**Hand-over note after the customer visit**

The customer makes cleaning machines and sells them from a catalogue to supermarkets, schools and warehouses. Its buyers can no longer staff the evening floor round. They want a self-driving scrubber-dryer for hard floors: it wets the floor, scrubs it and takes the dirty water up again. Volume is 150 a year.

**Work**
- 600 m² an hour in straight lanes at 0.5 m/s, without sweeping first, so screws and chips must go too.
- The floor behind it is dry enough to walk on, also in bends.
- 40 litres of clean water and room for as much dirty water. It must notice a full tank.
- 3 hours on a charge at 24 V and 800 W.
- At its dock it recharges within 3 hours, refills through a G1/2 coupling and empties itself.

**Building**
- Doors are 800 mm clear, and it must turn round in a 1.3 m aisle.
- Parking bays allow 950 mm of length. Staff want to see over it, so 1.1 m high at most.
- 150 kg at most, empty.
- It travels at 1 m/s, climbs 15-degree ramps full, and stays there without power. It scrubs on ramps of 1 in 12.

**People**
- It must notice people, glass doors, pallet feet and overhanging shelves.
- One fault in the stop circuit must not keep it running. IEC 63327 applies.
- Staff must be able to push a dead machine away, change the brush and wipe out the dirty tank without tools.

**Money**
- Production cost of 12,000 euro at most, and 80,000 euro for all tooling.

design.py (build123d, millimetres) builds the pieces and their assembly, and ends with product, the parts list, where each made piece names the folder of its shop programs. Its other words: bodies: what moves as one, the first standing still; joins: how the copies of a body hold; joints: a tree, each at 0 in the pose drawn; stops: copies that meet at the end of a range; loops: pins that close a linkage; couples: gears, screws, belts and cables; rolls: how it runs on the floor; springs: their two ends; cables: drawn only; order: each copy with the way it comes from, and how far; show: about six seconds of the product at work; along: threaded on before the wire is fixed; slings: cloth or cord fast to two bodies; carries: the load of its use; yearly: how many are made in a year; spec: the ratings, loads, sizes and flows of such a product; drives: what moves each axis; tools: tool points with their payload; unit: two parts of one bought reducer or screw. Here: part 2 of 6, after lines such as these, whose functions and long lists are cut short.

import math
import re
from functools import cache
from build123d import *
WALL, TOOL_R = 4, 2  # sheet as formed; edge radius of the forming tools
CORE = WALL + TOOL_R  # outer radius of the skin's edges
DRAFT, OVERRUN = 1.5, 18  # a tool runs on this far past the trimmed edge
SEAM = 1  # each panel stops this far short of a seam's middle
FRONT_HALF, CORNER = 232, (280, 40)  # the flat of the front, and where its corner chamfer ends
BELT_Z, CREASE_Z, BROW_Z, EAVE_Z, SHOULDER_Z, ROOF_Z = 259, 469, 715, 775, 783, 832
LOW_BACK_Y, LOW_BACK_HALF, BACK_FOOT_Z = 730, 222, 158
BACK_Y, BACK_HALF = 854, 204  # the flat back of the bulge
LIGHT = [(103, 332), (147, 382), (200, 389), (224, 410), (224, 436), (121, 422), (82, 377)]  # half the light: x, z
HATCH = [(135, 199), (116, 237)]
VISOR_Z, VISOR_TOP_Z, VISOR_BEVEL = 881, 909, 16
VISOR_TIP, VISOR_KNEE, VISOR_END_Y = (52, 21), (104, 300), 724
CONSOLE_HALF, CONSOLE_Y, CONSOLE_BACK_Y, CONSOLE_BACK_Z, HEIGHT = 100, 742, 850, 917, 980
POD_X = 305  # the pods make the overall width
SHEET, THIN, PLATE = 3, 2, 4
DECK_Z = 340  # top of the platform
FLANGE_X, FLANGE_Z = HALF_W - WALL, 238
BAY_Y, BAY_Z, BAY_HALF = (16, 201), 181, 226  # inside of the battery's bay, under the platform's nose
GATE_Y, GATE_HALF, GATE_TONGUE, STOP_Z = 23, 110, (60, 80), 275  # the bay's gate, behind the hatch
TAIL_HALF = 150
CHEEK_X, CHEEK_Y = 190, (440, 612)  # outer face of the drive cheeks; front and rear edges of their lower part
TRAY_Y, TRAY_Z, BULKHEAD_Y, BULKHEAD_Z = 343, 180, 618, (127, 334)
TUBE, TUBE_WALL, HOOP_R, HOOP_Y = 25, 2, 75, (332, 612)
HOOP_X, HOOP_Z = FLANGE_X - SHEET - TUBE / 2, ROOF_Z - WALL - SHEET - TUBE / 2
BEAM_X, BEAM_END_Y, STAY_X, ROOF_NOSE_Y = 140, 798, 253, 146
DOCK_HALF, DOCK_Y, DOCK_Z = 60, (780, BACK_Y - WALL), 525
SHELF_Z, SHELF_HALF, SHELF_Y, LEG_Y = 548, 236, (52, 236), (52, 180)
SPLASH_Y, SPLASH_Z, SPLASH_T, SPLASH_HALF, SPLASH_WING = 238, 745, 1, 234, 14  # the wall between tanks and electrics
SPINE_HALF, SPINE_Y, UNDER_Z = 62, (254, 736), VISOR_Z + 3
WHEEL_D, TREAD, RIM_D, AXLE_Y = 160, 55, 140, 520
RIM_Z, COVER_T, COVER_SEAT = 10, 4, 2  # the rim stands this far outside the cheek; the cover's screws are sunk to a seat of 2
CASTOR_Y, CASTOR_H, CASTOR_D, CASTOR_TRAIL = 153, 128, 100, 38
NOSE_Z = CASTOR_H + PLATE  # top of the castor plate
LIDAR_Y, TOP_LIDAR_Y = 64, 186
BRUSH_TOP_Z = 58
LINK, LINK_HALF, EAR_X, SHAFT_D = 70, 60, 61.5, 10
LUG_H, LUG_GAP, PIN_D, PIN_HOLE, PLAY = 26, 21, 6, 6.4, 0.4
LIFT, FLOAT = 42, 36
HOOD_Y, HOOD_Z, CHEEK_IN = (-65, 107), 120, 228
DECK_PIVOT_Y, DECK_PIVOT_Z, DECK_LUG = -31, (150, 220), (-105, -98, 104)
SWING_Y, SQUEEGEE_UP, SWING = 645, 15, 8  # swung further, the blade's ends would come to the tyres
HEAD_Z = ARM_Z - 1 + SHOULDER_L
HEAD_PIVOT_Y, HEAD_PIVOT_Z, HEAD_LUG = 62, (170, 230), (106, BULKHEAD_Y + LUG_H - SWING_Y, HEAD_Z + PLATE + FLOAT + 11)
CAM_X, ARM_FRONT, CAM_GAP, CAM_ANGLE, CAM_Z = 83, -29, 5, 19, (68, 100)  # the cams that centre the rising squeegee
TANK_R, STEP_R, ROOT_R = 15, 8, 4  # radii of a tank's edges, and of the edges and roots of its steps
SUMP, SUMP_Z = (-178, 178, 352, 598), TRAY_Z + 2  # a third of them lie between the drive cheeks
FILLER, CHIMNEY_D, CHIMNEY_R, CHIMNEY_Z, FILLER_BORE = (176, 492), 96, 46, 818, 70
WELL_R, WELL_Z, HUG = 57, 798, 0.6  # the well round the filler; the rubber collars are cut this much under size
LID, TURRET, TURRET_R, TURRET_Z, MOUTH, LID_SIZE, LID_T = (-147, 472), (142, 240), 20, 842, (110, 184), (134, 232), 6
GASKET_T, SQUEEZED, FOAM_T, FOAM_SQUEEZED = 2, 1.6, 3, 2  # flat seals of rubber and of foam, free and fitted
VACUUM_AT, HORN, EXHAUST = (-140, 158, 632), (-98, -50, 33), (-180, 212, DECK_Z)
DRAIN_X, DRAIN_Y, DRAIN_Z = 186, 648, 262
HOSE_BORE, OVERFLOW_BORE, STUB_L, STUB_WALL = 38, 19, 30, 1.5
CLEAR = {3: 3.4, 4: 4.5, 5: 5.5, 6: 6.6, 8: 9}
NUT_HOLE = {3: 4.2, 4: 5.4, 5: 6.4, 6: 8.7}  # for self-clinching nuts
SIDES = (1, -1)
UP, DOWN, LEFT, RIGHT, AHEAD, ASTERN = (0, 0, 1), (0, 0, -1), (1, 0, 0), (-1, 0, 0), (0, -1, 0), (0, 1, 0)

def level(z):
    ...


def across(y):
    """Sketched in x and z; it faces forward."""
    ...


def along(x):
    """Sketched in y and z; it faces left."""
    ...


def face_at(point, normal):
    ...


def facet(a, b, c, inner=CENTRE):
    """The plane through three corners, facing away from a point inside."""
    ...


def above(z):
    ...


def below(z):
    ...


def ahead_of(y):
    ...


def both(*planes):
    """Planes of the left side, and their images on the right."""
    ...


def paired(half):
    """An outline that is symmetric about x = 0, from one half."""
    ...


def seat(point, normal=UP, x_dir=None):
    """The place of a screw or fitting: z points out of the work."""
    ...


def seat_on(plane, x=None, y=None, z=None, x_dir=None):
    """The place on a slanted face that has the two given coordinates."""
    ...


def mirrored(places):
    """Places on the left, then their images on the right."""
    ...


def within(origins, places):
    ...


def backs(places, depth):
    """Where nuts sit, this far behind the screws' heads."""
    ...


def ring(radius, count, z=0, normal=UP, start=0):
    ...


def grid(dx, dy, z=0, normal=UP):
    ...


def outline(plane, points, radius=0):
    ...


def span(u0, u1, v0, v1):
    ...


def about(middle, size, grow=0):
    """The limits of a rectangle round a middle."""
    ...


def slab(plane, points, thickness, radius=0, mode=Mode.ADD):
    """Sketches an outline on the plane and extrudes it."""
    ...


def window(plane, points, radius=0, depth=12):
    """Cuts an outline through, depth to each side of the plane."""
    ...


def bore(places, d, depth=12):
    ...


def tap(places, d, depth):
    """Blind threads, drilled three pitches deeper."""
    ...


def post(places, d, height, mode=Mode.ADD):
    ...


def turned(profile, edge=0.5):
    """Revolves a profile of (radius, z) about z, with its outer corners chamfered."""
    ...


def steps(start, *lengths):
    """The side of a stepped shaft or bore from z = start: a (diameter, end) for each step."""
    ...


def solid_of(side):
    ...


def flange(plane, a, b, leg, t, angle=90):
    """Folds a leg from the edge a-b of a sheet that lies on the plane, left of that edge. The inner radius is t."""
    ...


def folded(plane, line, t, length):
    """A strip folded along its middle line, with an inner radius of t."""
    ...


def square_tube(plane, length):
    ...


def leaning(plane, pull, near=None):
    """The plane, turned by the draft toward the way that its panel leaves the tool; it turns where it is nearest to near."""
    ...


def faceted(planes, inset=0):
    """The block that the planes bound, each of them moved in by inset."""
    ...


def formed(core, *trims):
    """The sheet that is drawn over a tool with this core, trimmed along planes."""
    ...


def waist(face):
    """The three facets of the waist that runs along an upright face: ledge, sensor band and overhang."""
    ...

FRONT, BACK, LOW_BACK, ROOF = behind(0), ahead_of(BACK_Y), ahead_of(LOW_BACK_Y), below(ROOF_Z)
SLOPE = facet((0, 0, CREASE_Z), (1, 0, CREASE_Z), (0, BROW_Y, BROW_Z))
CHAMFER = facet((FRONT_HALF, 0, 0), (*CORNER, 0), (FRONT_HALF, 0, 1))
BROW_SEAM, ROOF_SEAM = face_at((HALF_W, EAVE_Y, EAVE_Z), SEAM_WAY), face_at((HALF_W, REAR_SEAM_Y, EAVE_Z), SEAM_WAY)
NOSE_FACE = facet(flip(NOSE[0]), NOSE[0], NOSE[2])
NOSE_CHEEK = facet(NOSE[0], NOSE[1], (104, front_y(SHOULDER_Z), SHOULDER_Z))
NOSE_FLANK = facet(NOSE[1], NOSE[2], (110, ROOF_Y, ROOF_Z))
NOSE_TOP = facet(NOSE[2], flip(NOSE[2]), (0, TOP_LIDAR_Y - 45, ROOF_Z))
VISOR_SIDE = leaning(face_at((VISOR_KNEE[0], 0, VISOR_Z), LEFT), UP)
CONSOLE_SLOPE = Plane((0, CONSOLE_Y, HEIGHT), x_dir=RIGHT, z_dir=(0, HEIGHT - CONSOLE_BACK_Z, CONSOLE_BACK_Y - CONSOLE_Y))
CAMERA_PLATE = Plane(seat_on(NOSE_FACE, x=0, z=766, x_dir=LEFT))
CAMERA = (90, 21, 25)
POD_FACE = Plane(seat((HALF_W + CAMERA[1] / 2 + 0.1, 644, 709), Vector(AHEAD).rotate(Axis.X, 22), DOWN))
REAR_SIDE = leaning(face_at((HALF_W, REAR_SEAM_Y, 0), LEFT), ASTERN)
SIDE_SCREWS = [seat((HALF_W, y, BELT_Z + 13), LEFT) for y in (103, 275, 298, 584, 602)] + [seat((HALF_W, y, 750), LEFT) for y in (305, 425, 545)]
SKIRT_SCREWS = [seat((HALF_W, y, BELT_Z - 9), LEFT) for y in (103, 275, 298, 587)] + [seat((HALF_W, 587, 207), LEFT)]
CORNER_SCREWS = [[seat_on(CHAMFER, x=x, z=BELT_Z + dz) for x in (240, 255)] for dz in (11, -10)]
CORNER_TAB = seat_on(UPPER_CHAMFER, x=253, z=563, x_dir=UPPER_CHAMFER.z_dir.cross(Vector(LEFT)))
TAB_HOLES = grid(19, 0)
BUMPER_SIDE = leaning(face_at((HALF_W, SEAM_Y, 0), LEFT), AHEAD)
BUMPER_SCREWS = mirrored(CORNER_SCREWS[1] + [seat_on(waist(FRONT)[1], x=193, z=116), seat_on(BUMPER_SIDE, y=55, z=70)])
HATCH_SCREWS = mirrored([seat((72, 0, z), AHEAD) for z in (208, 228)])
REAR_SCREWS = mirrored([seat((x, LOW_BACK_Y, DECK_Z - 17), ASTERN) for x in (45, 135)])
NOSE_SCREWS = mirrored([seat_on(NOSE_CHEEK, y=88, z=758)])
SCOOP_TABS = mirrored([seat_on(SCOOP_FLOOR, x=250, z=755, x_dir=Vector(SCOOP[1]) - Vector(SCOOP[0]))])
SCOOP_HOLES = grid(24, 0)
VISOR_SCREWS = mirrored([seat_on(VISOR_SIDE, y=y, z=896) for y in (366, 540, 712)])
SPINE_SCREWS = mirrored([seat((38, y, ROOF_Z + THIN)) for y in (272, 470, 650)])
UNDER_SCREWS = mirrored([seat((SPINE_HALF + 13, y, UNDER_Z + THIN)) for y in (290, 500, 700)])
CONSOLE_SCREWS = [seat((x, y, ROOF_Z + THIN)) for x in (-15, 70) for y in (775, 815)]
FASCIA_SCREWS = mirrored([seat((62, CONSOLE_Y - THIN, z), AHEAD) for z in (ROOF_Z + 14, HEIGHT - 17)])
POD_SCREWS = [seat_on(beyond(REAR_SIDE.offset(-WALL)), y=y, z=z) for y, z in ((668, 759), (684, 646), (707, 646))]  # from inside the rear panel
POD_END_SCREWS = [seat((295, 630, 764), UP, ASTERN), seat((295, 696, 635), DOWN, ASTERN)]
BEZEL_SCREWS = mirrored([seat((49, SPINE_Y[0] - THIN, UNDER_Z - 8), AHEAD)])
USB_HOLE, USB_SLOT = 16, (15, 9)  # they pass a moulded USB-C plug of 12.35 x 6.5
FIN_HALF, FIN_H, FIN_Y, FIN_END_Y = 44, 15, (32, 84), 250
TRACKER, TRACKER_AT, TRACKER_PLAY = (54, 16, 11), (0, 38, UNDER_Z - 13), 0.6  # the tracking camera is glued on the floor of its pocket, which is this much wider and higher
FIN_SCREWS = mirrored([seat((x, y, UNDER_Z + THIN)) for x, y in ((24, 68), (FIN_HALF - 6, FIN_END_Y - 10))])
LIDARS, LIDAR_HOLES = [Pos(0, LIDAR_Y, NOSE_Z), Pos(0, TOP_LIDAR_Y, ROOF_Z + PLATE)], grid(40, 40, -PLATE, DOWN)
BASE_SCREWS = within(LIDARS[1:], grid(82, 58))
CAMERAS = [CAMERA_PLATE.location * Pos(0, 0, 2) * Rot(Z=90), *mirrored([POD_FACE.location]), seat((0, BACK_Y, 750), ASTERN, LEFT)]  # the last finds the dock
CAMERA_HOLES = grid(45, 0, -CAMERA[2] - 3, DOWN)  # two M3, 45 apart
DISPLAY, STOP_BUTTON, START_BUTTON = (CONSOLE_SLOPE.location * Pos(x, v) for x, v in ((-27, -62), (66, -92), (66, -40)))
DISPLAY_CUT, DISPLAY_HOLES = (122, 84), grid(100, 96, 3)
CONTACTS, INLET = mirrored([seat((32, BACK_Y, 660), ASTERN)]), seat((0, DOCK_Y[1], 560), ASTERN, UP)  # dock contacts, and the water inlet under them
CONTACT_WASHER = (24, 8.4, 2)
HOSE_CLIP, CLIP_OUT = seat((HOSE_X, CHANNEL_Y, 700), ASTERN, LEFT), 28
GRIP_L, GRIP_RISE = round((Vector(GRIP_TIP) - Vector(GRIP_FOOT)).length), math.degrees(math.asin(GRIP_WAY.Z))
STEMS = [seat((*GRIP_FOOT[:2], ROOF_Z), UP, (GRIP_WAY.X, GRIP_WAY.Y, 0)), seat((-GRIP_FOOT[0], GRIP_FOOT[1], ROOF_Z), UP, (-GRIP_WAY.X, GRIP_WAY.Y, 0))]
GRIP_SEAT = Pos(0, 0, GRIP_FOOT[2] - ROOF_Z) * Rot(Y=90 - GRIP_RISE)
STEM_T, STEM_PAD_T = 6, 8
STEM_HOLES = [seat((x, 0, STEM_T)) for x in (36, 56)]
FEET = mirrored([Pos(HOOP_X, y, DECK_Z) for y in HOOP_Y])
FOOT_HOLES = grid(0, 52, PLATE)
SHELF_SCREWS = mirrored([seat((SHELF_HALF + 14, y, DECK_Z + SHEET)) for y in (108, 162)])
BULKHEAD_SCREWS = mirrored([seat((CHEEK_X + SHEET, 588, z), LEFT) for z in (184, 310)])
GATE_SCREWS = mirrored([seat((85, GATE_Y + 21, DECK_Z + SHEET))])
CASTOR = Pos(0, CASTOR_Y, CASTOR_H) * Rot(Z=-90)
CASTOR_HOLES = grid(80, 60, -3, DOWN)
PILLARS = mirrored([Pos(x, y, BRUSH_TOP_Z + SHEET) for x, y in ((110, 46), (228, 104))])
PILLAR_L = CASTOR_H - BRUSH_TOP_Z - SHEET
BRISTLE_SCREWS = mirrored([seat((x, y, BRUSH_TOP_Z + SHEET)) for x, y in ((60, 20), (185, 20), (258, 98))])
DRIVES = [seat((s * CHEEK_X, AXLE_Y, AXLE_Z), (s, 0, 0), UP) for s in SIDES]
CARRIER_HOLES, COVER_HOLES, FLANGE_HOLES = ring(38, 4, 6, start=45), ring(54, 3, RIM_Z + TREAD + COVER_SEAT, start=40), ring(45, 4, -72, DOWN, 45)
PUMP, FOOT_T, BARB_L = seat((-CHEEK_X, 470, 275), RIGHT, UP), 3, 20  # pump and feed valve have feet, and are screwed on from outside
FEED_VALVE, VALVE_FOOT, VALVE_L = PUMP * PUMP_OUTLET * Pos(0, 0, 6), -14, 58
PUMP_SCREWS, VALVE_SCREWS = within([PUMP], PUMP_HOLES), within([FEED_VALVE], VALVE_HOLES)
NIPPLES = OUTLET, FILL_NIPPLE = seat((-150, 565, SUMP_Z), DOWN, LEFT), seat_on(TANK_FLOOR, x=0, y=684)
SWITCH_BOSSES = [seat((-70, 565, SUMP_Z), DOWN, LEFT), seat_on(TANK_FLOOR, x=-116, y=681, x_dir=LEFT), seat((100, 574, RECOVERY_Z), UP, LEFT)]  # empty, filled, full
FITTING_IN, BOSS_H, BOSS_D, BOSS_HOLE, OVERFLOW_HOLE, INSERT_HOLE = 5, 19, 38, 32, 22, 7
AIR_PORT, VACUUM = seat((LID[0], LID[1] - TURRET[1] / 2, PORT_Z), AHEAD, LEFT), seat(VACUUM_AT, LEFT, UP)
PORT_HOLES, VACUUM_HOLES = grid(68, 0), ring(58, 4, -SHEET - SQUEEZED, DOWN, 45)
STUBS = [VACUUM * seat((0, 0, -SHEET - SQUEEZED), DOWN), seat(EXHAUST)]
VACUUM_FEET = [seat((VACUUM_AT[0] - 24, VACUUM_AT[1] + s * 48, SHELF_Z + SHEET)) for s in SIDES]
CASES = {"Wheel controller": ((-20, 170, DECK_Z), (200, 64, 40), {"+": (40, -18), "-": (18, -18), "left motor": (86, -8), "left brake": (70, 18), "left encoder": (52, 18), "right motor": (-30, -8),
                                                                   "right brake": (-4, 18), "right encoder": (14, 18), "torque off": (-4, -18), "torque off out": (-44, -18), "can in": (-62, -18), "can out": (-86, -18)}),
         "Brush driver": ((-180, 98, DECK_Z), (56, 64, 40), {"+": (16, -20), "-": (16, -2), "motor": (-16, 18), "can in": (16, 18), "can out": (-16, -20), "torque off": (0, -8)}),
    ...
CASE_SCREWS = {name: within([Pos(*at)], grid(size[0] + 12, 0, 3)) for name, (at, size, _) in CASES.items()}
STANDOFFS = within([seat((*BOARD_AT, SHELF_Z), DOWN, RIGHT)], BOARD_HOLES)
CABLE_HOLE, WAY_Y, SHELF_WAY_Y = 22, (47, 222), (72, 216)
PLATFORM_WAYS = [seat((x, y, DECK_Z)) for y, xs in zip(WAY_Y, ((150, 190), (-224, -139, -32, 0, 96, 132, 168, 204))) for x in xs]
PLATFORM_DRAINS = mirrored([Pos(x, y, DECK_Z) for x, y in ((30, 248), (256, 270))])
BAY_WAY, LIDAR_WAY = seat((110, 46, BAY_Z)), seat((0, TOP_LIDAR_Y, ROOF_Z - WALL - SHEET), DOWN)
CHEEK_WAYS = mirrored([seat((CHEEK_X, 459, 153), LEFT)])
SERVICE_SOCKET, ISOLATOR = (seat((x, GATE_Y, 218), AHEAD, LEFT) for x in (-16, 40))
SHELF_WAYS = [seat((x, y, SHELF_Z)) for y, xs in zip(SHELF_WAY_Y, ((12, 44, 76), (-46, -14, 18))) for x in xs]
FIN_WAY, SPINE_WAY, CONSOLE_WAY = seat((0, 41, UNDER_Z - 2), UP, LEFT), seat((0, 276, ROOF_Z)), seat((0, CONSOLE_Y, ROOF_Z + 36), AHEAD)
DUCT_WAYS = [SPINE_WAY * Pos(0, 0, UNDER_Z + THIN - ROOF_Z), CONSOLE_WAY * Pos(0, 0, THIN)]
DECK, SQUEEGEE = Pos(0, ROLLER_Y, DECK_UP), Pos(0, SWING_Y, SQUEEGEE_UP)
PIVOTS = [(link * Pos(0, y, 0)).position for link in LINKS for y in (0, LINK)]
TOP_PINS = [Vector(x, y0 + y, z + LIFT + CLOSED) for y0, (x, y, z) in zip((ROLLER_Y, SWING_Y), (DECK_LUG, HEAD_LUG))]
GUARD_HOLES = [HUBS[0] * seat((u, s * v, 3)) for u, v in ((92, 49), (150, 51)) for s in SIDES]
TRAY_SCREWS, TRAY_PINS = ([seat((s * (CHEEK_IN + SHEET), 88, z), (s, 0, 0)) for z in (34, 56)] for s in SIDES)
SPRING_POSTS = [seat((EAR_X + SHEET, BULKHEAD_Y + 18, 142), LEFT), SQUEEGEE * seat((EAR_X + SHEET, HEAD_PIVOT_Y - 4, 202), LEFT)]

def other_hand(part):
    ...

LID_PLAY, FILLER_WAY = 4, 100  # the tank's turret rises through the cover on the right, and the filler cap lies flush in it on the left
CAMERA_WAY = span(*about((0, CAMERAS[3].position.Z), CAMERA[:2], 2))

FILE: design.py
@cache
def visor_core():
    (tip_x, tip_y), (knee_x, knee_y), rim_z, inner = VISOR_TIP, VISOR_KNEE, VISOR_Z + 10, (0, 300, VISOR_Z)
    taper = facet((tip_x, tip_y, VISOR_Z), (knee_x, knee_y, VISOR_Z), (tip_x, tip_y, VISOR_TOP_Z), inner)
    walls = [leaning(face, UP) for face in (face_at((0, tip_y, VISOR_Z), AHEAD), *both(taper), face_at((0, VISOR_END_Y + OVERRUN, VISOR_Z), ASTERN))]
    bevels = [facet((0, tip_y, rim_z), (1, tip_y, rim_z), (0, tip_y + VISOR_BEVEL, VISOR_TOP_Z), inner),
              *both(facet((tip_x, tip_y, rim_z), (knee_x, knee_y, rim_z), (tip_x - VISOR_BEVEL, tip_y, VISOR_TOP_Z), inner))]
    return faceted([*walls, *both(VISOR_SIDE), *bevels, below(VISOR_TOP_Z), above(VISOR_Z - OVERRUN)], CORE)


def make_visor():
    with BuildPart() as panel:
        formed(visor_core(), above(VISOR_Z), ahead_of(VISOR_END_Y))
        bore(VISOR_SCREWS, CLEAR[4], 7)
    return panel.part


# ---- What is set into the skin
def light_outline(y, grow):
    with BuildSketch(across(y)) as shape:
        add(outline(Plane.XY, paired(LIGHT), 3))
        offset(amount=grow)
    return shape.sketch


def make_light_lens():
    with BuildPart() as lens:
        extrude(light_outline(WALL, -3), amount=WALL, dir=AHEAD)
    return lens.part


def make_light_frame():
    """Bonded behind the front panel; its inner ledge carries the lens"""
    with BuildPart() as frame:
        extrude(light_outline(WALL, 4.5), amount=8, dir=ASTERN)
        extrude(light_outline(WALL, -6), amount=8, dir=ASTERN, mode=Mode.SUBTRACT)
    return frame.part


LIGHT_BACK_Y = WALL + 8
LED_BARS = [seat((0, LIGHT_BACK_Y, 352), AHEAD, LEFT), *mirrored([seat((163, LIGHT_BACK_Y, 407), AHEAD, (7, 0, 1))])]
LED_LEADS = grid(60, 0, 0, DOWN)


def make_light_back():
    with BuildPart() as back:
        extrude(light_outline(LIGHT_BACK_Y, 4.5), amount=3, dir=ASTERN)
        bore(within(LED_BARS, LED_LEADS), 5)
    return back.part


SEAL_W, ROOF_SEAL_X = 28, (62, 228)
FRONT_SEAL = seat_on(SLOPE, x=0, z=BROW_Z, x_dir=LEFT) * seat((0, 0, -WALL), DOWN, LEFT)
ROOF_SEALS = mirrored([seat(seat_on(BROW_SEAM, x=sum(ROOF_SEAL_X) / 2, z=ROOF_Z - WALL).position, DOWN, LEFT)])


def seam_seal(length):
    """Bonded behind one panel, it lies against the next and keeps water off the electrics"""
    with BuildPart() as strip:
        slab(level(0), span(*about((0, 0), (length, SEAL_W))), GASKET_T, 2)
    return strip.part


def make_front_seal():
    return seam_seal(2 * ROOF_SEAL_X[1])


def make_roof_seal():
    return seam_seal(ROOF_SEAL_X[1] - ROOF_SEAL_X[0])


def make_turret_collar():
    """Bonded under the top cover, it hugs the turret's side at whatever height the tank stands"""
    with BuildPart() as collar:
        slab(level(ROOF_Z - WALL), span(*about(LID, TURRET, 11.5)), -GASKET_T, TURRET_R + 11.5)
        window(level(ROOF_Z), span(*about(LID, TURRET, -HUG)), TURRET_R - HUG)
    return collar.part


WELL_DRAIN, WELL_NIPPLE = seat((FILLER[0], FILLER[1] + WELL_R - 3, WELL_Z + 8), Vector(ASTERN).rotate(Axis.X, -30)), 20


def make_filler_well():
    """Bonded under the top cover, it catches what is spilt round the filler, and a hose takes that to the floor"""
    top, mouth = ROOF_Z - WALL, FILLER_WAY / 2
    with BuildPart() as well:
        with BuildSketch(Plane((*FILLER, 0), LEFT, AHEAD)):
            Polygon((mouth, top), (mouth, top - 2), (WELL_R - 3, top - 6), (WELL_R - 3, WELL_Z + 3), (WELL_R - 5, WELL_Z + 3), (WELL_R - 5, WELL_Z), (WELL_R, WELL_Z), (WELL_R, top - 4), (mouth + 3.5, top), align=None)
        revolve(axis=Axis((*FILLER, 0), UP))
        post([WELL_DRAIN * Pos(0, 0, 2)], 10, WELL_NIPPLE - 2)
        post([WELL_DRAIN * Pos(0, 0, -4)], 7, WELL_NIPPLE + 4, Mode.SUBTRACT)
    return well.part


def make_filler_collar():
    """The well's floor, which hugs the chimney"""
    with BuildPart() as collar:
        post([Pos(*FILLER, WELL_Z - GASKET_T)], 2 * WELL_R, GASKET_T)
        window(level(WELL_Z), span(*about(FILLER, (CHIMNEY_D, CHIMNEY_D), -HUG)), CHIMNEY_R - HUG)
    return collar.part


def make_hatch():
    with BuildPart() as hatch:
        with BuildSketch(across(SHEET)):
            add(outline(Plane.XY, paired(HATCH), 4))
            offset(amount=-1)
        extrude(amount=SHEET)
        bore(HATCH_SCREWS, CLEAR[4])
    return hatch.part


def camera_seat(plane):
    """The pocket of a depth camera that lies along the plane's x, with its two screw holes."""
    with BuildSketch(plane.offset(-CAMERA[2])):
        pocket = SlotOverall(CAMERA[0] + 0.6, CAMERA[1] + 0.6)
    extrude(plane.offset(-CAMERA[2]) * pocket, amount=CAMERA[2] + 5, dir=plane.z_dir, mode=Mode.SUBTRACT)
    bore(within([plane.location], CAMERA_HOLES), CLEAR[3], 4)


def make_camera_plate():
    """Goes into the nose from behind, and is held by a screw through each cheek."""
    nose = faceted([NOSE_TOP, *both(NOSE_CHEEK, NOSE_FLANK), above(BROW_Z + SEAM - WALL), NOSE_FACE.offset(WALL)], WALL)
    vents = [(42, 19, 49), (28, 19, 61), (14, 19, 72), (0, 30, 75), (-14, 19, 78), (-28, 19, 81), (-42, 19, 84)]  # height, from, to
    with BuildPart() as plate:
        slab(CAMERA_PLATE, span(-110, 110, -70, 70), -4)
        slab(CAMERA_PLATE, span(-14.5, 14.5, -48, 48), -CAMERA[2] - 1, 13)
        for place in NOSE_SCREWS:
            slab(Plane(place).offset(-WALL), span(-7, 7, -7, 7), -11)
            slab(CAMERA_PLATE, span(*sorted(math.copysign(x, place.position.X) for x in (79, 100)), -26, -8), -24)
        add(nose, mode=Mode.INTERSECT)
        chamfer(plate.edges().filter_by(lambda e: abs(NOSE_FACE.to_local_coords(e.center()).Z + 2) < 1.9 and e.length < 8), 1.5)
        for v, u0, u1 in vents:
            for s in SIDES:
                window(CAMERA_PLATE, span(*sorted((s * u0, s * min(u1, 77 if -30 < v < 0 else u1))), v - 2, v + 2), 1.5, 5)
        bore(within([CAMERA_PLATE.location], grid(46, 0)), 7, 5)
        camera_seat(Plane(CAMERAS[0]))
        bore([CAMERAS[0] * Pos(0, 0, -CAMERA[2])], USB_HOLE, 5)
        bore(NOSE_SCREWS, 3.2, 15)
    return plate.part


POD = [(620, 768), (676, 768), (711, 700), (709, 686), (717, 674), (718, 631), (676, 631)]  # y, z


@cache
def make_left_pod():
    """Three screws hold it on the rear panel; the side panel slides in under its front."""
    with BuildPart() as pod:
        slab(along(FLANGE_X), POD, POD_X - FLANGE_X, 2)
        split(bisect_by=REAR_SIDE, keep=Keep.TOP)
        split(bisect_by=POD_FACE.offset(-3), keep=Keep.BOTTOM)
        camera_seat(POD_FACE)
        bore(within([POD_FACE.location * Pos(0, 0, -20)], CAMERA_HOLES), 6.5, 20)
        slab(POD_FACE, span(-40.5, 40.5, -14, -9), -CAMERA[2], 0, Mode.SUBTRACT)  # no feather edge toward the panel
        slab(POD_FACE.offset(-CAMERA[2]), span(-USB_HOLE / 2, USB_HOLE / 2, -14, 6), -22, 0, Mode.SUBTRACT)  # the lead's way
        bore(POD_SCREWS, 3.2, 15)
        for place in POD_END_SCREWS:  # their heads lie in notches that open forward
            slab(Plane(place), span(-24, 4, -4, 4), 6, 3, Mode.SUBTRACT)
        bore(POD_END_SCREWS, 2.3, 7)
    return pod.part


def make_right_pod():
    return other_hand(make_left_pod())


def make_scoop_tab():
    """Welded on a brow stay; the two screws under a corner sensor go into it"""
    with BuildPart() as tab:
        slab(level(-WALL), span(-18, 18, -13, 13), -SHEET, 2)
        bore(SCOOP_HOLES, 3)
    return tab.part


def make_lidar_base():
    """Its screws clamp the brow to the roof plate, so that the lidar stands on the frame."""
    with BuildPart() as base:
        slab(level(ROOF_Z), span(*about((0, TOP_LIDAR_Y), (100, 76))), PLATE, 8)
        bore(BASE_SCREWS, CLEAR[5])
        bore(within(LIDARS[1:], LIDAR_HOLES), CLEAR[3])
        bore(LIDARS[1:], CABLE_HOLE)
    return base.part


def make_camera_fin():
    """Carries the tracking camera under the visor's tip, and props the tip on the nose. Its cheeks run back to the spine, above the lidar's beam."""
    with BuildPart() as fin:
        slab(level(UNDER_Z), paired([(36, FIN_Y[0]), (FIN_HALF, FIN_Y[1])]), -FIN_H, 4)
        for s in SIDES:
            slab(along(s * FIN_HALF), span(FIN_Y[1] - 6, FIN_END_Y, UNDER_Z - 11, UNDER_Z), -s * 4)
        post([p * seat((0, 0, -THIN), DOWN) for p in FIN_SCREWS[1::2]], 10, 13)
        bore(mirrored([seat((FIN_HALF, y, UNDER_Z - 5.5), LEFT) for y in (117, 222)]), 4, 5)
        slab(along(-5), [(54, UNDER_Z - 10), (82, UNDER_Z - 10), (88, ROOF_Z - 20), (64, ROOF_Z - 20)], 10)
        split(bisect_by=NOSE_TOP.offset(0.3), keep=Keep.TOP)
        slab(level(TRACKER_AT[2]), span(*about(TRACKER_AT, (TRACKER[0] + TRACKER_PLAY, TRACKER[1]))), TRACKER[2] + TRACKER_PLAY, 0, Mode.SUBTRACT)
        bore(FIN_SCREWS, 3.2, 15)
        window(Plane(FIN_WAY), span(*about((0, 0), USB_SLOT)), 3, 10)
    return fin.part


def make_underplate():
    (tip_x, tip_y), (knee_x, knee_y) = VISOR_TIP, VISOR_KNEE
    edge, start = seat_on(VISOR_SIDE.offset(-WALL - 2 * THIN - 0.05), y=0, z=UNDER_Z + 2 * THIN).position.X, 357
    with BuildPart() as plate:
        slab(level(UNDER_Z), paired([(tip_x - 4.5, tip_y + 5), (knee_x - 5, knee_y), (knee_x - 5, 340), (edge - 3, 340), (edge - 3, start), (edge, start), (edge, VISOR_END_Y)]), THIN)
        flange(level(UNDER_Z), (edge, start), (edge, VISOR_END_Y), 13, THIN, 90 + DRAFT)
        flange(level(UNDER_Z), (-edge, VISOR_END_Y), (-edge, start), 13, THIN, 90 + DRAFT)
        bore(VISOR_SCREWS, NUT_HOLE[4], 8)
        bore(UNDER_SCREWS, CLEAR[4])
        bore(FIN_SCREWS, CLEAR[4])
        bore([FIN_WAY], USB_HOLE)
        bore(DUCT_WAYS[:1], CABLE_HOLE)
    return plate.part


def make_spine():
    """Holds the visor up, clamps the roof panels to the frame, and is the console's cable duct."""
    x, floor, top = SPINE_HALF - THIN / 2, ROOF_Z + THIN / 2, UNDER_Z - THIN / 2
    with BuildPart() as spine:
        folded(across(SPINE_Y[0] + 2 * THIN), [(-x - 24, top), (-x, top), (-x, floor), (x, floor), (x, top), (x + 24, top)], THIN, SPINE_Y[0] + 2 * THIN - SPINE_Y[1])
        flange(level(ROOF_Z), (-x + 4, SPINE_Y[0] + 2 * THIN), (x - 4, SPINE_Y[0] + 2 * THIN), UNDER_Z - ROOF_Z - 2 * THIN - 1, THIN)
        bore(SPINE_SCREWS, CLEAR[5], 4)
        bore(UNDER_SCREWS, NUT_HOLE[4], 6)
        bore(BEZEL_SCREWS, NUT_HOLE[4], 6)
        bore([SPINE_WAY], 22, 4)
    return spine.part


def make_spine_bezel():
    with BuildPart() as bezel:
        slab(across(SPINE_Y[0]), span(-SPINE_HALF, SPINE_HALF, ROOF_Z + 1, UNDER_Z - 1), THIN, 3)
        window(across(SPINE_Y[0]), span(10 - SPINE_HALF, SPINE_HALF - 10, ROOF_Z + 7, UNDER_Z - 14), 8)
        bore(BEZEL_SCREWS, CLEAR[4])
    return bezel.part


def make_console_tub():
    edge, y0 = CONSOLE_HALF - 2 * THIN, CONSOLE_Y + 2 * THIN
    with BuildPart() as tub:
        slab(level(ROOF_Z), paired([(edge - 6, y0), (edge - 6, y0 + 3), (edge - 3, y0 + 3), (edge - 3, CONSOLE_Y), (edge, CONSOLE_Y), (edge, CONSOLE_BACK_Y)]), THIN)
        flange(level(ROOF_Z), (edge, CONSOLE_Y), (edge, CONSOLE_BACK_Y), HEIGHT - ROOF_Z - 2 * THIN, THIN)
        flange(level(ROOF_Z), (-edge, CONSOLE_BACK_Y), (-edge, CONSOLE_Y), HEIGHT - ROOF_Z - 2 * THIN, THIN)
        flange(level(ROOF_Z), (6 - edge, y0), (edge - 6, y0), 18, THIN)
        split(bisect_by=CONSOLE_SLOPE, keep=Keep.BOTTOM)
        window(level(ROOF_Z), span(-CONSOLE_HALF - 1, CONSOLE_HALF + 1, CONSOLE_BACK_Y - CORE, BACK_Y), 0, 2 * THIN + 1)  # its foot ends short of the roof's rounded edge
        bore(CONSOLE_SCREWS, CLEAR[5], 4)
        bore(FASCIA_SCREWS, NUT_HOLE[4], 6)
    return tub.part


def make_console_hood():
    """Welded between the tub's sides; it carries the screen and the buttons"""
    middle, (wide, high) = CONSOLE_SLOPE.offset(-THIN / 2), DISPLAY_CUT
    crest, back = (seat_on(middle, x=0, y=y).position for y in (CONSOLE_Y + THIN / 2, CONSOLE_BACK_Y - THIN / 2))
    with BuildPart() as hood:
        folded(along(THIN - CONSOLE_HALF), [(crest.Y, HEIGHT - 26), (crest.Y, crest.Z), (back.Y, back.Z), (back.Y, ROOF_Z + 2 * THIN)], THIN, 2 * (CONSOLE_HALF - THIN))
        window(Plane(DISPLAY), span(-wide / 2, wide / 2, -high / 2, high / 2), 3, 4)
        bore([STOP_BUTTON, START_BUTTON], 22.5, 4)  # 22 mm pilot devices
        bore(FASCIA_SCREWS, NUT_HOLE[4], 6)
        bore(within([DISPLAY], DISPLAY_HOLES), NUT_HOLE[3], 6)
    return hood.part


def make_console_fascia():
    with BuildPart() as fascia:
        slab(across(CONSOLE_Y), span(-CONSOLE_HALF, CONSOLE_HALF, ROOF_Z + 1, HEIGHT), THIN, 1)
        bore(FASCIA_SCREWS, CLEAR[4])
        bore([CONSOLE_WAY], 22)
    return fascia.part


def make_handle_stem():
    face = Plane(GRIP_SEAT).offset(-STEM_T / 2)
    knee, top = seat_on(face, y=0, z=STEM_T / 2).position, face.from_local_coords((-16, 0))
    with BuildPart() as stem:
        folded(across(15), [(66, STEM_T / 2), (knee.X, knee.Z), (top.X, top.Z)], STEM_T, 30)
        fillet(stem.edges().filter_by(lambda e: abs(e.length - STEM_T) < 0.01 and e.center().Z > top.Z - 1), 12)
        bore(STEM_HOLES, CLEAR[6], 8)
        bore([GRIP_SEAT], CLEAR[8], 8)
    return stem.part


def make_handle_bar():
    with BuildPart() as bar:
        turned(solid_of(steps(0, (25, GRIP_L - 4))), 1)
        tap([seat((0, 0, 0), DOWN)], 8, 22)
    return bar.part


def make_hose_clip():
    with BuildPart() as clip:
        slab(level(0), span(-22, 22, -14, 14), 16, 2)
        post([seat((0, -14, CLIP_OUT), ASTERN)], 54, 28)
        post([seat((0, -14, CLIP_OUT), ASTERN)], 46, 28, Mode.SUBTRACT)
        slab(level(CLIP_OUT), span(-20.5, 20.5, -15, 15), 30, 0, Mode.SUBTRACT)
        bore(grid(32, 0), 3.2, 10)
    return clip.part


# ======== Chassis and frame
# No load hangs on a thread in sheet: each sheet has self-clinching nuts. Their thread, and their places on the far face.
HATCH_POSTS = [p * Pos(0, 0, -GATE_Y) for p in HATCH_SCREWS]
CASES_ON = {z: [p for name, places in CASE_SCREWS.items() if CASES[name][0][2] == z for p in places] for z in (DECK_Z, SHELF_Z)}

NUTS = {
    "Platform-1": [(5, backs(mirrored(SIDE_SCREWS[:5] + SKIRT_SCREWS + CORNER_SCREWS[0] + CORNER_SCREWS[1]) + REAR_SCREWS, WALL + SHEET) + backs(SHELF_SCREWS + GATE_SCREWS, 2 * SHEET)),
                   (6, backs(within(FEET, FOOT_HOLES), PLATE + SHEET)), (4, backs(CASES_ON[DECK_Z], 3 + SHEET))],
    "Battery gate-1": [(4, backs(HATCH_POSTS, SHEET))],
    "Castor plate-1": [(5, backs(BUMPER_SCREWS[2::4], WALL + PLATE))], "Brush carrier-1": [(5, backs(BUMPER_SCREWS[3::4], WALL + SHEET))],
    "Roof plate-1": [(5, backs(SPINE_SCREWS + CONSOLE_SCREWS, THIN + WALL + SHEET) + backs(BASE_SCREWS, PLATE + WALL + SHEET))],
    "Shelf-1": [(4, backs(CASES_ON[SHELF_Z], 3 + SHEET) + backs(VACUUM_FEET, 2 * SHEET))],
    "Underplate-1": [(4, backs(VISOR_SCREWS, WALL + THIN + 0.05))], "Spine-1": [(4, backs(UNDER_SCREWS + BEZEL_SCREWS, 2 * THIN))],
    "Console tub-1": [(4, backs(FASCIA_SCREWS[::2], 2 * THIN))],
    "Console hood-1": [(4, backs(FASCIA_SCREWS[1::2], 2 * THIN)), (3, backs(within([DISPLAY], DISPLAY_HOLES), 3 + THIN))],
    "Deck drive plate-1": [(4, backs(within([DECK], GUARD_HOLES), 3 + SHEET))], "Debris tray-1": [(4, backs(within([DECK], TRAY_SCREWS), SHEET + THIN))],
    **{f"{name}-{k + 1}": [(d, places[k * len(places) // 2:(k + 1) * len(places) // 2])] for k in (0, 1) for name, d, places in (
        ("Drive cheek", 6, backs(BULKHEAD_SCREWS, SHEET + PLATE)), ("Side rail", 5, backs(mirrored(SIDE_SCREWS[5:]), WALL + SHEET)),
        ("Corner tab", 5, backs(mirrored(within([CORNER_TAB], TAB_HOLES)), WALL + SHEET)),
        ("Bulkhead ear", 5, backs(mirrored(SPRING_POSTS[:1]), SHEET)), ("Head ear", 5, backs(mirrored(SPRING_POSTS[1:]), SHEET)))},
    "Valve bracket-1": [(4, backs(VALVE_SCREWS, FOOT_T + SHEET))],
}
PUMP_NUTS = backs(PUMP_SCREWS, FOOT_T + PLATE)
NUTS["Drive cheek-2"].append((4, PUMP_NUTS))


def nut_holes(sheet, origin=Location()):
    for d, places in NUTS[sheet]:
        bore(within([origin.inverse()], places), NUT_HOLE[d], PLATE + 1)


def make_platform():
    """The tanks stand on it, and the panels screw to its flanges."""
    under, bend = level(DECK_Z - SHEET), 2 * SHEET
    x, front, tail = FLANGE_X - bend, GATE_Y + bend + 1, LOW_BACK_Y - WALL - bend
    way, inward = (Vector(*CORNER) - Vector(FRONT_HALF, 0)).normalized(), -CHAMFER.z_dir
    a, b, a_in, b_in = (tuple(Vector(FRONT_HALF, 0) + way * s + inward * (WALL + bend + back))[:2] for s, back in ((3, 0), (50, 0), (3, 8), (50, 8)))
    half = [(a_in[0] - 14, front), a_in, a, b, b_in, (x - 4, 60), (x - 4, 82), (x, 82),
            (x, 650), (x - 4, 650), (x - 4, 660), (TAIL_HALF + 8, 660), (TAIL_HALF + 8, tail - 4), (TAIL_HALF, tail - 4), (TAIL_HALF, tail)]
    x0, x1, y0, y1 = SUMP
    with BuildPart() as platform:
        slab(under, paired(half), SHEET)
        for p, q, foot in (((x, 82), (x, 650), 196), (a, b, FLANGE_Z)):
            flange(under, p, q, DECK_Z - bend - foot, SHEET, -90)
            flange(under, (-q[0], q[1]), (-p[0], p[1]), DECK_Z - bend - foot, SHEET, -90)
        flange(under, (TAIL_HALF, tail), (-TAIL_HALF, tail), 18, SHEET, -90)
        for s in SIDES:
            window(along(s * FLANGE_X), [(70, 190), (560, 190), (540, FLANGE_Z), (70, FLANGE_Z)], 0, 4)
        bore(within(BULKHEAD_SCREWS[1::2], [Pos(0, 0, FLANGE_X - CHEEK_X - SHEET)]), 14, 4)  # for the driver
        bore([seat((-FLANGE_X, p.position.Y, p.position.Z), RIGHT) for p in PUMP_SCREWS + VALVE_SCREWS], 12, 4)  # likewise
        bore(PLATFORM_DRAINS, 12, 5)
        window(under, span(x0 - ROOT_R, x1 + ROOT_R, y0 - ROOT_R, y1 + ROOT_R), 20, 5)
        window(under, span(TAIL_HALF + 6, DRAIN_X + 26, DRAIN_Y - 24, DRAIN_Y + 40), 0, 5)
        window(under, span(*about(tuple(TOP_PINS[1])[:2], (34, 28))), 5, 2 * SHEET)  # room over the actuator's eye
        bore(PLATFORM_WAYS, CABLE_HOLE, 5)
        with BuildSketch(under):  # the exhaust's hole stops short of the battery's bay
            with Locations(EXHAUST[:2]):
                Circle(HOSE_BORE / 2 - 2)
            split(bisect_by=ahead_of(BAY_Y[1] + SHEET))
        extrude(amount=SHEET, mode=Mode.SUBTRACT)
        nut_holes("Platform-1")
    return platform.part


def make_splash_wall():
    """Seal-welded across the platform, it parts the tanks from the electrics; its wings lead water to the drain holes."""
    y = SPLASH_Y + SPLASH_T / 2
    with BuildPart() as wall:
        folded(level(DECK_Z), paired([(SPLASH_HALF + SPLASH_WING, y + SPLASH_WING), (SPLASH_HALF, y)]), SPLASH_T, SPLASH_Z - DECK_Z)
    return wall.part


def make_valve_bracket():
    """Welded under the platform."""
    face, (rear, front) = (FEED_VALVE * Pos(0, VALVE_FOOT, 0)).position.X, (p.position for p in VALVE_SCREWS)
    with BuildPart() as bracket:
        slab(along(face), span(front.Y - 9, rear.Y + 9, rear.Z - 9, DECK_Z - SHEET), SHEET)
        fillet(bracket.edges().filter_by(Axis.X).group_by(Axis.Z)[0], 5)
        nut_holes("Valve bracket-1")
    return bracket.part


def make_drive_cheek():
    (y0, y1), floor = CHEEK_Y, TRAY_Z - 4
    with BuildPart() as cheek:
        slab(along(CHEEK_X), [(TRAY_Y - 2, floor), (y0, floor), (y0, 60), (AXLE_Y - 50, 32), (AXLE_Y + 50, 32), (y1, 66), (y1, DECK_Z - SHEET), (TRAY_Y - 2, DECK_Z - SHEET)], -PLATE, 3)
        for ends in ((TRAY_Y + 25, PUMP.position.Y - 44), (PUMP.position.Y + 44, y1 - 50)):
            window(along(CHEEK_X), span(*ends, 206, 300), 15)
        bore(mirrored(PUMP_NUTS)[4:], NUT_HOLE[4])
        bore(DRIVES[:1], 56.4)
        bore(within(DRIVES[:1], CARRIER_HOLES), CLEAR[6])
        bore(CHEEK_WAYS[:1], CABLE_HOLE)
        nut_holes("Drive cheek-1")
    return cheek.part


def make_cross_tube():
    """Two of them hold the cheeks upright against the wheels' loads."""
    return square_tube(along(PLATE - CHEEK_X), 2 * (CHEEK_X - PLATE))


def make_nose_wall():
    """Closes the battery's bay, and spreads the castor's load to the platform's flanges."""
    top = DECK_Z - SHEET
    with BuildPart() as wall:
        slab(across(BAY_Y[1]), paired([(BAY_HALF + SHEET, BAY_Z - SHEET), (BAY_HALF + SHEET, FLANGE_Z), (FLANGE_X - SHEET, FLANGE_Z + 24), (FLANGE_X - SHEET, top - 4), (FLANGE_X - SHEET - 4, top)]), -SHEET)
    return wall.part


def make_battery_stop():
    return square_tube(along(-GATE_HALF), 2 * GATE_HALF)


def make_battery_tray():
    """The battery slides into it from the front; its sides hang the castor's bridge on the platform."""
    x, floor = BAY_HALF + SHEET / 2, BAY_Z - SHEET / 2
    with BuildPart() as tray:
        folded(across(BAY_Y[0]), paired([(x, DECK_Z - SHEET), (x, floor)]), SHEET, BAY_Y[0] - BAY_Y[1])
        for s in SIDES:
            window(along(s * x), [(0, BAY_Z + 20), (GATE_Y + 30, DECK_Z - 30), (GATE_Y + 30, DECK_Z), (0, DECK_Z)], 0, 3)
            window(along(s * x), span(84, 170, BAY_Z + 34, DECK_Z - 36), 14, 3)
            window(level(floor), span(*sorted(s * (u + d) for u, d in zip(GATE_TONGUE, (-0.5, 0.5))), GATE_Y - 0.2, GATE_Y + SHEET + 0.2), 0, 3)
        bore([BAY_WAY], CABLE_HOLE, 4)
    return tray.part


def make_battery_gate():
    """Its tongues drop into the tray, and two screws hold it on the platform. It carries the isolator and the hatch."""
    y, top = GATE_Y + SHEET / 2, DECK_Z + SHEET / 2
    with BuildPart() as gate:
        folded(along(-GATE_HALF), [(y, BAY_Z + 1), (y, top), (GATE_Y + 32, top)], SHEET, 2 * GATE_HALF)
        for s in SIDES:
            slab(across(GATE_Y), [(s * x, z) for x, z in span(*GATE_TONGUE, BAY_Z - 6, BAY_Z + 4)][::s], -SHEET, 1.5)
        window(Plane(SERVICE_SOCKET), span(-22, 22, -8, 8), 2, 4)
        bore([ISOLATOR], 22.5, 4)
        bore(GATE_SCREWS, CLEAR[5], 4)
        nut_holes("Battery gate-1")
    return gate.part


def make_sump_tray():
    """It bears the solution tank's sump, and its front wall stops the brush's spray."""
    y0, y1 = TRAY_Y, CHEEK_Y[1]
    with BuildPart() as tray:
        folded(along(PLATE - CHEEK_X), [(y0 + THIN / 2, DECK_Z - SHEET), (y0 + THIN / 2, TRAY_Z - THIN / 2), (y1, TRAY_Z - THIN / 2)], THIN, 2 * (CHEEK_X - PLATE))
        bore([OUTLET], 34, 6)
        bore(SWITCH_BOSSES[:1], BOSS_D + 10, 6)
        for s in SIDES:  # room for the bulkhead's nuts
            window(level(TRAY_Z), span(*sorted((s * (CHEEK_X - 14), s * CHEEK_X)), y1 - 34, y1 + 5), 3, 4)
    return tray.part


def make_bulkhead():
    """Ties the drive cheeks, and carries the squeegee's lift. Strainer and drain spout pass its lower corners."""
    x, y = CHEEK_X + SHEET / 2, BULKHEAD_Y - SHEET / 2
    with BuildPart() as bulkhead:
        folded(level(BULKHEAD_Z[0]), [(-x, 574), (-x, y), (x, y), (x, 574)], SHEET, BULKHEAD_Z[1] - BULKHEAD_Z[0])
        bore(BULKHEAD_SCREWS, CLEAR[6], 5)
        for s in SIDES:
            window(across(BULKHEAD_Y), span(*sorted((s * 130, s * 168)), 196, 280), 12, 5)
            window(across(BULKHEAD_Y), span(*sorted((s * 116, s * 210)), 100, 170), 12, 50)
    return bulkhead.part


def shaft_holes(pivots, origin=Location()):
    bore([origin.inverse() * seat(p + Vector(EAR_X, 0, 0), LEFT) for p in pivots], SHAFT_D + 0.3, 5)


def make_bulkhead_ear():
    top = PIVOTS[6].Z + 16
    with BuildPart() as ear:
        slab(along(EAR_X), span(BULKHEAD_Y, BULKHEAD_Y + 32, BULKHEAD_Z[0] + 3, top), SHEET)
        fillet(ear.edges().filter_by(Axis.X).group_by(Axis.Y)[-1], 10)
        shaft_holes(PIVOTS[4::2])
        nut_holes("Bulkhead ear-1")
    return ear.part


def make_centring_cam():
    """A pair hangs from the bulkhead. As the squeegee rises past 15, their slopes meet the swing arm's front edge and turn it straight, clear of the skirts."""
    (foot, knee), edge, wall = CAM_Z, SWING_Y + ARM_FRONT - CAM_GAP, BULKHEAD_Y - SHEET
    tip, root = edge - (knee - foot) * math.tan(math.radians(CAM_ANGLE)), BULKHEAD_Z[0]
    with BuildPart() as cam:
        slab(along(CAM_X), [(tip - 4, foot), (tip, foot), (edge, knee), (edge, root - 8), (wall, root), (wall, root + 26), (tip - 4, root + 6)], PLATE)
    return cam.part


def make_castor_plate():
    under, band = level(CASTOR_H), waist(FRONT)[1].offset(-WALL - 2 * PLATE)
    root = seat_on(band, x=0, z=CASTOR_H - PLATE).position.Y
    half = [(142, 30), (142, 46), (176, 46), (176, root), (208, root), (208, 58), (236, 80), (236, 200), (82, 200), (70, 218)]
    with BuildPart() as plate:
        slab(under, paired(half), PLATE)
        for a, b in ((176, 208), (-208, -176)):
            flange(under, (a, root), (b, root), 22, PLATE, math.degrees(math.asin(band.z_dir.Z)) - 90)
        bore(within([CASTOR], CASTOR_HOLES), CLEAR[8])
        bore(within(LIDARS[:1], LIDAR_HOLES), CLEAR[3])
        bore([p * Pos(0, 0, PILLAR_L) for p in PILLARS], CLEAR[6])
        nut_holes("Castor plate-1")
    return plate.part


def make_nose_web():
    """Takes the castor's load up to the battery tray and the nose wall, and carries the deck's links."""
    wall, rear = BAY_Y[1] + SHEET, PIVOTS[0].Y + 16
    with BuildPart() as web:
        slab(along(EAR_X), [(104, NOSE_Z), (218, NOSE_Z), (rear, 160), (rear, DECK_Z - SHEET), (wall, DECK_Z - SHEET), (wall, BAY_Z - SHEET), (104, BAY_Z - SHEET)], SHEET)
        shaft_holes(PIVOTS[0:4:2])
    return web.part


def make_lidar_shroud():
    with BuildPart() as shroud:
        folded(level(NOSE_Z), paired([(140, 34), (140, 102)])[::-1], THIN, BAY_Z - SHEET - NOSE_Z)
    return shroud.part


def make_brush_pillar():
    with BuildPart() as pillar:
        turned(solid_of(steps(0, (14, PILLAR_L))))
        tap([seat((0, 0, 0), DOWN), seat((0, 0, PILLAR_L))], 6, 16)
    return pillar.part


def make_brush_carrier():
    """Its ears steady the bumper's lower corners."""
    a, b = (tuple(seat_on(BUMPER_SIDE.offset(-WALL - 2 * SHEET), y=y, z=0).position)[:2] for y in (47, 63))
    with BuildPart() as carrier:
        slab(level(BRUSH_TOP_Z), paired([(224, 12), (262, 44), (262, 47), a, b, (266, 63), (266, 116), (214, 116), (214, 84), (182, 58)]), SHEET)
        fillet(carrier.edges().filter_by(Axis.Z).filter_by(lambda e: not 40 < e.center().Y < 64 or abs(e.center().X) < 200), 4)
        flange(level(BRUSH_TOP_Z), a, b, 15, SHEET)
        flange(level(BRUSH_TOP_Z), (-b[0], b[1]), (-a[0], a[1]), 15, SHEET)
        bore(PILLARS, CLEAR[6])
        bore(BRISTLE_SCREWS, CLEAR[4])
        nut_holes("Brush carrier-1")
    return carrier.part


def make_hoop():
    with BuildPart() as hoop:
        with BuildLine(Plane.XZ) as route:
            FilletPolyline(*paired([(HOOP_X, DECK_Z + PLATE), (HOOP_X, HOOP_Z)]), radius=HOOP_R)
        with BuildSketch(Plane((HOOP_X, 0, DECK_Z + PLATE))):
            RectangleRounded(TUBE, TUBE, 3)
            RectangleRounded(TUBE - 2 * TUBE_WALL, TUBE - 2 * TUBE_WALL, 3 - TUBE_WALL, mode=Mode.SUBTRACT)
        sweep(path=route.wire())
    return hoop.part


def make_hoop_foot():
    with BuildPart() as foot:
        slab(level(0), span(-17, 15, -36, 36), PLATE, 3)
        bore(FOOT_HOLES, CLEAR[6])
        bore([Location()], 8)  # vents the tube
    return foot.part


def make_side_rail():
    with BuildPart() as rail:
        slab(along(FLANGE_X), span(290, HOOP_Y[1] + TUBE / 2, 712, 762), -SHEET, 3)
        nut_holes("Side rail-1")
    return rail.part


def make_brow_stay():
    """Runs forward from the first hoop, and props a corner of the brow."""
    root, under = HOOP_Y[0] - TUBE / 2, Plane(SCOOP_TABS[0]).offset(-WALL - SHEET)
    tip, crest = (seat_on(under, x=STAY_X + SHEET, y=y).position for y in (144, 172))
    with BuildPart() as stay:
        slab(along(STAY_X), [(tip.Y, tip.Z), (tip.Y, tip.Z - 8), (root, 694), (root, 734), (crest.Y + 20, crest.Z - 8), (crest.Y, crest.Z)], SHEET)
    return stay.part


def make_dock_plate():
    """Hangs from the roof plate behind the bulge. It carries the water inlet, and backs the contacts with room round their studs."""
    x, y, top = DOCK_HALF - SHEET / 2, DOCK_Y[1] - SHEET / 2, ROOF_Z - WALL - SHEET
    with BuildPart() as plate:
        folded(level(DOCK_Z), paired([(x, DOCK_Y[0]), (x, y)]), SHEET, top - DOCK_Z)
        window(along(0), [(DOCK_Y[0], DOCK_Z), (y - 24, DOCK_Z), (DOCK_Y[0], top - 40)], 0, DOCK_HALF + 1)
        window(across(y), CAMERA_WAY, 12, 3)
        bore(CONTACTS, CONTACT_WASHER[0] + 8, 8)
        bore([INLET], 27, 4)  # G3/4 bulkhead thread
    return plate.part


def make_camera_bridge():
    with BuildPart() as bridge:
        slab(level(-CAMERA[2]), span(SHEET - DOCK_HALF, DOCK_HALF - SHEET, -15, 15), -SHEET)
        bore(CAMERA_HOLES, CLEAR[3])
        bore([Pos(0, 0, -CAMERA[2])], USB_HOLE)
    return bridge.part


def make_handle_beam():
    return square_tube(across(BEAM_END_Y), BEAM_END_Y - HOOP_Y[1] - TUBE / 2)


def make_stem_pad():
    """Welded under the roof plate and to the beam; a handle's screws go into it."""
    with BuildPart() as plate:
        slab(level(ROOF_Z - WALL - SHEET), span(BEAM_X + TUBE / 2, 202, 762, 814), -STEM_PAD_T, 3)
        bore(within(STEMS[:1], STEM_HOLES), 6, 25)
    return plate.part


def make_roof_plate():
    """Its nose is a channel, welded to the first hoop, that bears the brow and the lidar."""
    under, hoop, x = level(ROOF_Z - WALL - SHEET), HOOP_Y[0] - TUBE / 2, 52
    with BuildPart() as plate:
        slab(under, paired([(165, HOOP_Y[1] - 6), (208, 760), (204, 810), (180, 842)]), SHEET, 5)
        slab(under, paired([(x, ROOF_NOSE_Y), (x, hoop), (x - 4, hoop), (x - 4, HOOP_Y[1])]), SHEET)
        for s in SIDES:
            flange(under, *[(s * x, y) for y in (ROOF_NOSE_Y, hoop)][::s], 18, SHEET, -90)
            window(level(ROOF_Z), span(*sorted((s * 56, s * 120)), 640, 750), 12)
        bore([LIDAR_WAY], CABLE_HOLE, 4)
        nut_holes("Roof plate-1")
        bore(within(STEMS, STEM_HOLES), CLEAR[6], 16)
        bore([SPINE_WAY], 22)
    return plate.part


def make_shelf():
    """Keeps the computer, the board and the vacuum motor above the wet."""
    x, top, foot = SHELF_HALF - SHEET / 2, SHELF_Z - SHEET / 2, DECK_Z + SHEET / 2
    edge, under = SHELF_HALF - 2 * SHEET - 3, level(SHELF_Z - SHEET)
    with BuildPart() as shelf:
        folded(across(LEG_Y[0]), paired([(x + 24, foot), (x, foot), (x, top)]), SHEET, LEG_Y[0] - LEG_Y[1])
        slab(under, span(-edge, edge, LEG_Y[1], SHELF_Y[1]), SHEET)
        for s in SIDES:
            window(along(s * SHELF_HALF), span(LEG_Y[0] + 26, LEG_Y[1] - 26, DECK_Z + 40, SHELF_Z - 50), 14, 4)
        bore(SHELF_SCREWS, CLEAR[5], 4)
        window(under, span(*about(tuple((VACUUM * Pos(HORN)).position + Vector(0, 20, 0))[:2], (64, 104))), 10, 5)
        bore(SHELF_WAYS, CABLE_HOLE, 4)
        bore(STANDOFFS, NUT_HOLE[3], 4)
        nut_holes("Shelf-1")
    return shelf.part


def make_corner_tab():
    """Welded to the shelf's leg; the front panel's upper corner screws go into it."""
    leg = CORNER_TAB.inverse() * seat((SHELF_HALF + SHEET / 2, 0, 0), LEFT)
    face = Plane(leg)
    knee, end = (seat_on(face, x=0, z=z).position for z in (-WALL - SHEET / 2, -44))
    with BuildPart() as tab:
        folded(along(-19), [(math.copysign(9, -knee.Y), knee.Z), (knee.Y, knee.Z), (end.Y, end.Z)], SHEET, 38)
        nut_holes("Corner tab-1", CORNER_TAB)
    return tab.part


def make_vacuum_bracket():
    """It stands on the shelf alone; a hose joins it to the tank."""
    (x, y, z), foot = VACUUM_AT, SHELF_Z + SHEET / 2
    x -= SQUEEZED + SHEET / 2
    with BuildPart() as bracket:
        folded(across(y - 64), [(x - 32, foot), (x, foot), (x, z + 64)], SHEET, -128)
        chamfer(bracket.edges().filter_by(Axis.X).group_by(Axis.Z)[-1], 24)
        bore(STUBS[:1], 35, 4)
        bore(within([VACUUM], VACUUM_HOLES), CLEAR[5], 4)
        bore(VACUUM_FEET, CLEAR[4], 4)
    return bracket.part


def make_hose_stub():
    """Welded on the vacuum bracket, and over the platform's exhaust hole."""
    return tube(HOSE_BORE, HOSE_BORE - 2 * STUB_WALL, 0, STUB_L)


# ======== Wheel drive. z runs outward along the axle, from the cheek's outer face.
BEARING_6005, BEARING_6002, TIGHT = (25, 47, 12), (15, 32, 9), 0.02  # the seats are N7
WHEEL_BEARINGS, SLEEVE_Z, HUB_Z, AXLE_END = (-4, 16), 28, 38, 60
# One screw clamps washer, hub, sleeve, inner rings and spacer against the axle's collar; the axle's end and its step stay 1 short.
HUB_BORE, WASHER_T, WHEEL_THREAD = 24, 4, (10, 18)
HUB_KEYWAY = HUB_BORE / 2 + 3.3
INNER_KEY, HUB_KEY = (6, 6, 22), (8, 7, 21)  # DIN 6885 A and B: 45 N m press the hub's keyway with 60 MPa
INNER_KEY_AT, HUB_KEY_AT = seat((6.5, 0, -21), LEFT, UP), seat((8, 0, AXLE_END - 1 - HUB_KEY[2] / 2), LEFT, UP)


def make_bearing_carrier():
    _, seat_d, wide = BEARING_6005
    with BuildPart() as carrier:
        turned(steps(-PLATE, (56, 0), (92, 6), (60, 36)) + steps(36, (seat_d - TIGHT, WHEEL_BEARINGS[1] - 0.3), (42, WHEEL_BEARINGS[0] + wide), (seat_d - TIGHT, -PLATE)))
        bore(CARRIER_HOLES, CLEAR[6], 7)
    return carrier.part


def axle_keyways():
    """The floors of the closed keyway for the reducer, and of the open one for the hub."""
    with BuildSketch(Plane(INNER_KEY_AT)) as inner:
        SlotOverall(INNER_KEY[2], INNER_KEY[0])
    with BuildSketch(Plane(HUB_KEY_AT)) as outer:
        SlotCenterToCenter(HUB_KEY[2], HUB_KEY[0])
    return inner.sketch, outer.sketch


def make_axle():
    with BuildPart() as axle:
        turned(solid_of(steps(-34, (19.96, -8), (30, WHEEL_BEARINGS[0]), (25, HUB_Z - 1), (HUB_BORE - 0.03, AXLE_END - 1))))
        for floor in axle_keyways():
            extrude(floor, amount=5, mode=Mode.SUBTRACT)
        tap([seat((0, 0, AXLE_END - 1))], *WHEEL_THREAD)
    return axle.part


def make_bearing_spacer():
    return tube(31, 25.1, WHEEL_BEARINGS[0] + BEARING_6005[2], WHEEL_BEARINGS[1], 0.3)


def make_wheel_washer():
    with BuildPart() as washer:
        post([Pos(0, 0, AXLE_END)], 36, WASHER_T)
        bore([Pos(0, 0, AXLE_END)], 10.5)
    return washer.part


def make_seal_sleeve():
    with BuildPart() as sleeve:
        turned(steps(SLEEVE_Z, (32, HUB_Z)) + steps(HUB_Z, (25.05, SLEEVE_Z)))
    return sleeve.part


def make_wheel_hub():
    with BuildPart() as hub:
        turned(steps(RIM_Z, (RIM_D, RIM_Z + TREAD)) + steps(RIM_Z + TREAD, (96, AXLE_END), (HUB_BORE, HUB_Z), (126, RIM_Z)))
        slab(level(HUB_Z), span(0, HUB_KEYWAY, -HUB_KEY[0] / 2, HUB_KEY[0] / 2), AXLE_END - HUB_Z, 0, Mode.SUBTRACT)
        tap([p * Pos(0, 0, -COVER_SEAT) for p in COVER_HOLES], 4, 10)
    return hub.part


def make_wheel_cover():
    """Its ribbed spigot centres it in the hub."""
    z = RIM_Z + TREAD
    with BuildPart() as cover:
        turned([(0, z + 5), (11, z + 5), (13, z), (RIM_D / 2 - 1, z), (RIM_D / 2 - 1, z + 2), (RIM_D / 2 - 4, z + COVER_T), (17, z + COVER_T), (15, z + 7), (0, z + 7)], 0)
        turned(steps(z - 4.5, (95.4, z)) + steps(z, (90, z - 4.5)), 0)
        for rib in ring(0, 6, z):
            slab(Plane(rib), span(20, 46, -1.5, 1.5), -4.5)
        bore(COVER_HOLES, CLEAR[4], COVER_T)
        post(COVER_HOLES, 9, COVER_T, Mode.SUBTRACT)
    return cover.part


# ======== The lifts
def make_lift_link():
    """y runs from the front pivot to the rear one."""
    x = LINK_HALF - SHEET / 2
    with BuildPart() as link:
        folded(across(-12), paired([(x, -12), (x, 15)]), SHEET, -LINK - 24)
        fillet(link.edges().filter_by(Axis.X).group_by(Axis.Z)[0], 10)
        bore([seat((0, y, 0), LEFT) for y in (0, LINK)], 12, LINK_HALF + 1)
    return link.part


CLIP_AT, PIN_CLIP_AT = EAR_X + SHEET + PLAY, LUG_GAP / 2 + SHEET + PLAY
SHAFT_GROOVE, PIN_GROOVE, PIN_END = (8, 1.05), (5, 0.75), 3.5


def clipped_pin(d, half, groove_d, groove_w):
    """Bright bar, h9, with a DIN 6799 groove at each end."""
    end = half + PIN_END
    with BuildPart() as pin:
        turned(solid_of(steps(-end, (d, -half - groove_w), (groove_d, -half), (d, half), (groove_d, half + groove_w), (d, end))), 0)
        chamfer(pin.edges().group_by(Axis.Z)[0] + pin.edges().group_by(Axis.Z)[-1], 0.5)
    return pin.part


def make_link_shaft():
    return clipped_pin(SHAFT_D, CLIP_AT, *SHAFT_GROOVE)


def make_actuator_pin():
    return clipped_pin(PIN_D, PIN_CLIP_AT, *PIN_GROOVE)


def lug(corners, float_length):
    """x runs from the pin toward the root. The load hangs on the end of a slot; on the floor it floats over bumps."""
    with BuildPart() as plate:
        slab(level(0), corners, SHEET, 3)
        with BuildSketch():
            with Locations((float_length / 2, 0)):
                SlotCenterToCenter(float_length, PIN_HOLE) if float_length else Circle(PIN_HOLE / 2)
        extrude(amount=SHEET, mode=Mode.SUBTRACT)
    return plate.part


def make_platform_lug():
    """Its long root spreads the deck's weight into the sheet."""
    return lug([(-11, -12), (LUG_H - 8, -70), (LUG_H, -70), (LUG_H, TOP_PINS[0].Y - BAY_Y[1] - SHEET), (-11, 12)], 0)


def make_bulkhead_lug():
    return lug([(-11, -10), (10, -10), (LUG_H, -7), (LUG_H, 12), (-11, 12)], 0)


def make_head_lug():
    return lug(span(-11, HEAD_LUG[2] - HEAD_Z - PLATE, -12, 12), FLOAT)


def make_deck_lug():
    """Welded down the hood's front wall."""
    wall = HOOD_Y[0] - DECK_LUG[1]
    return lug([(-12, -12), (FLOAT + 11, -12), (FLOAT + 22, wall), (-12, wall)], FLOAT)


# ======== Brush deck
HOOD_LIPS = (37, 72)
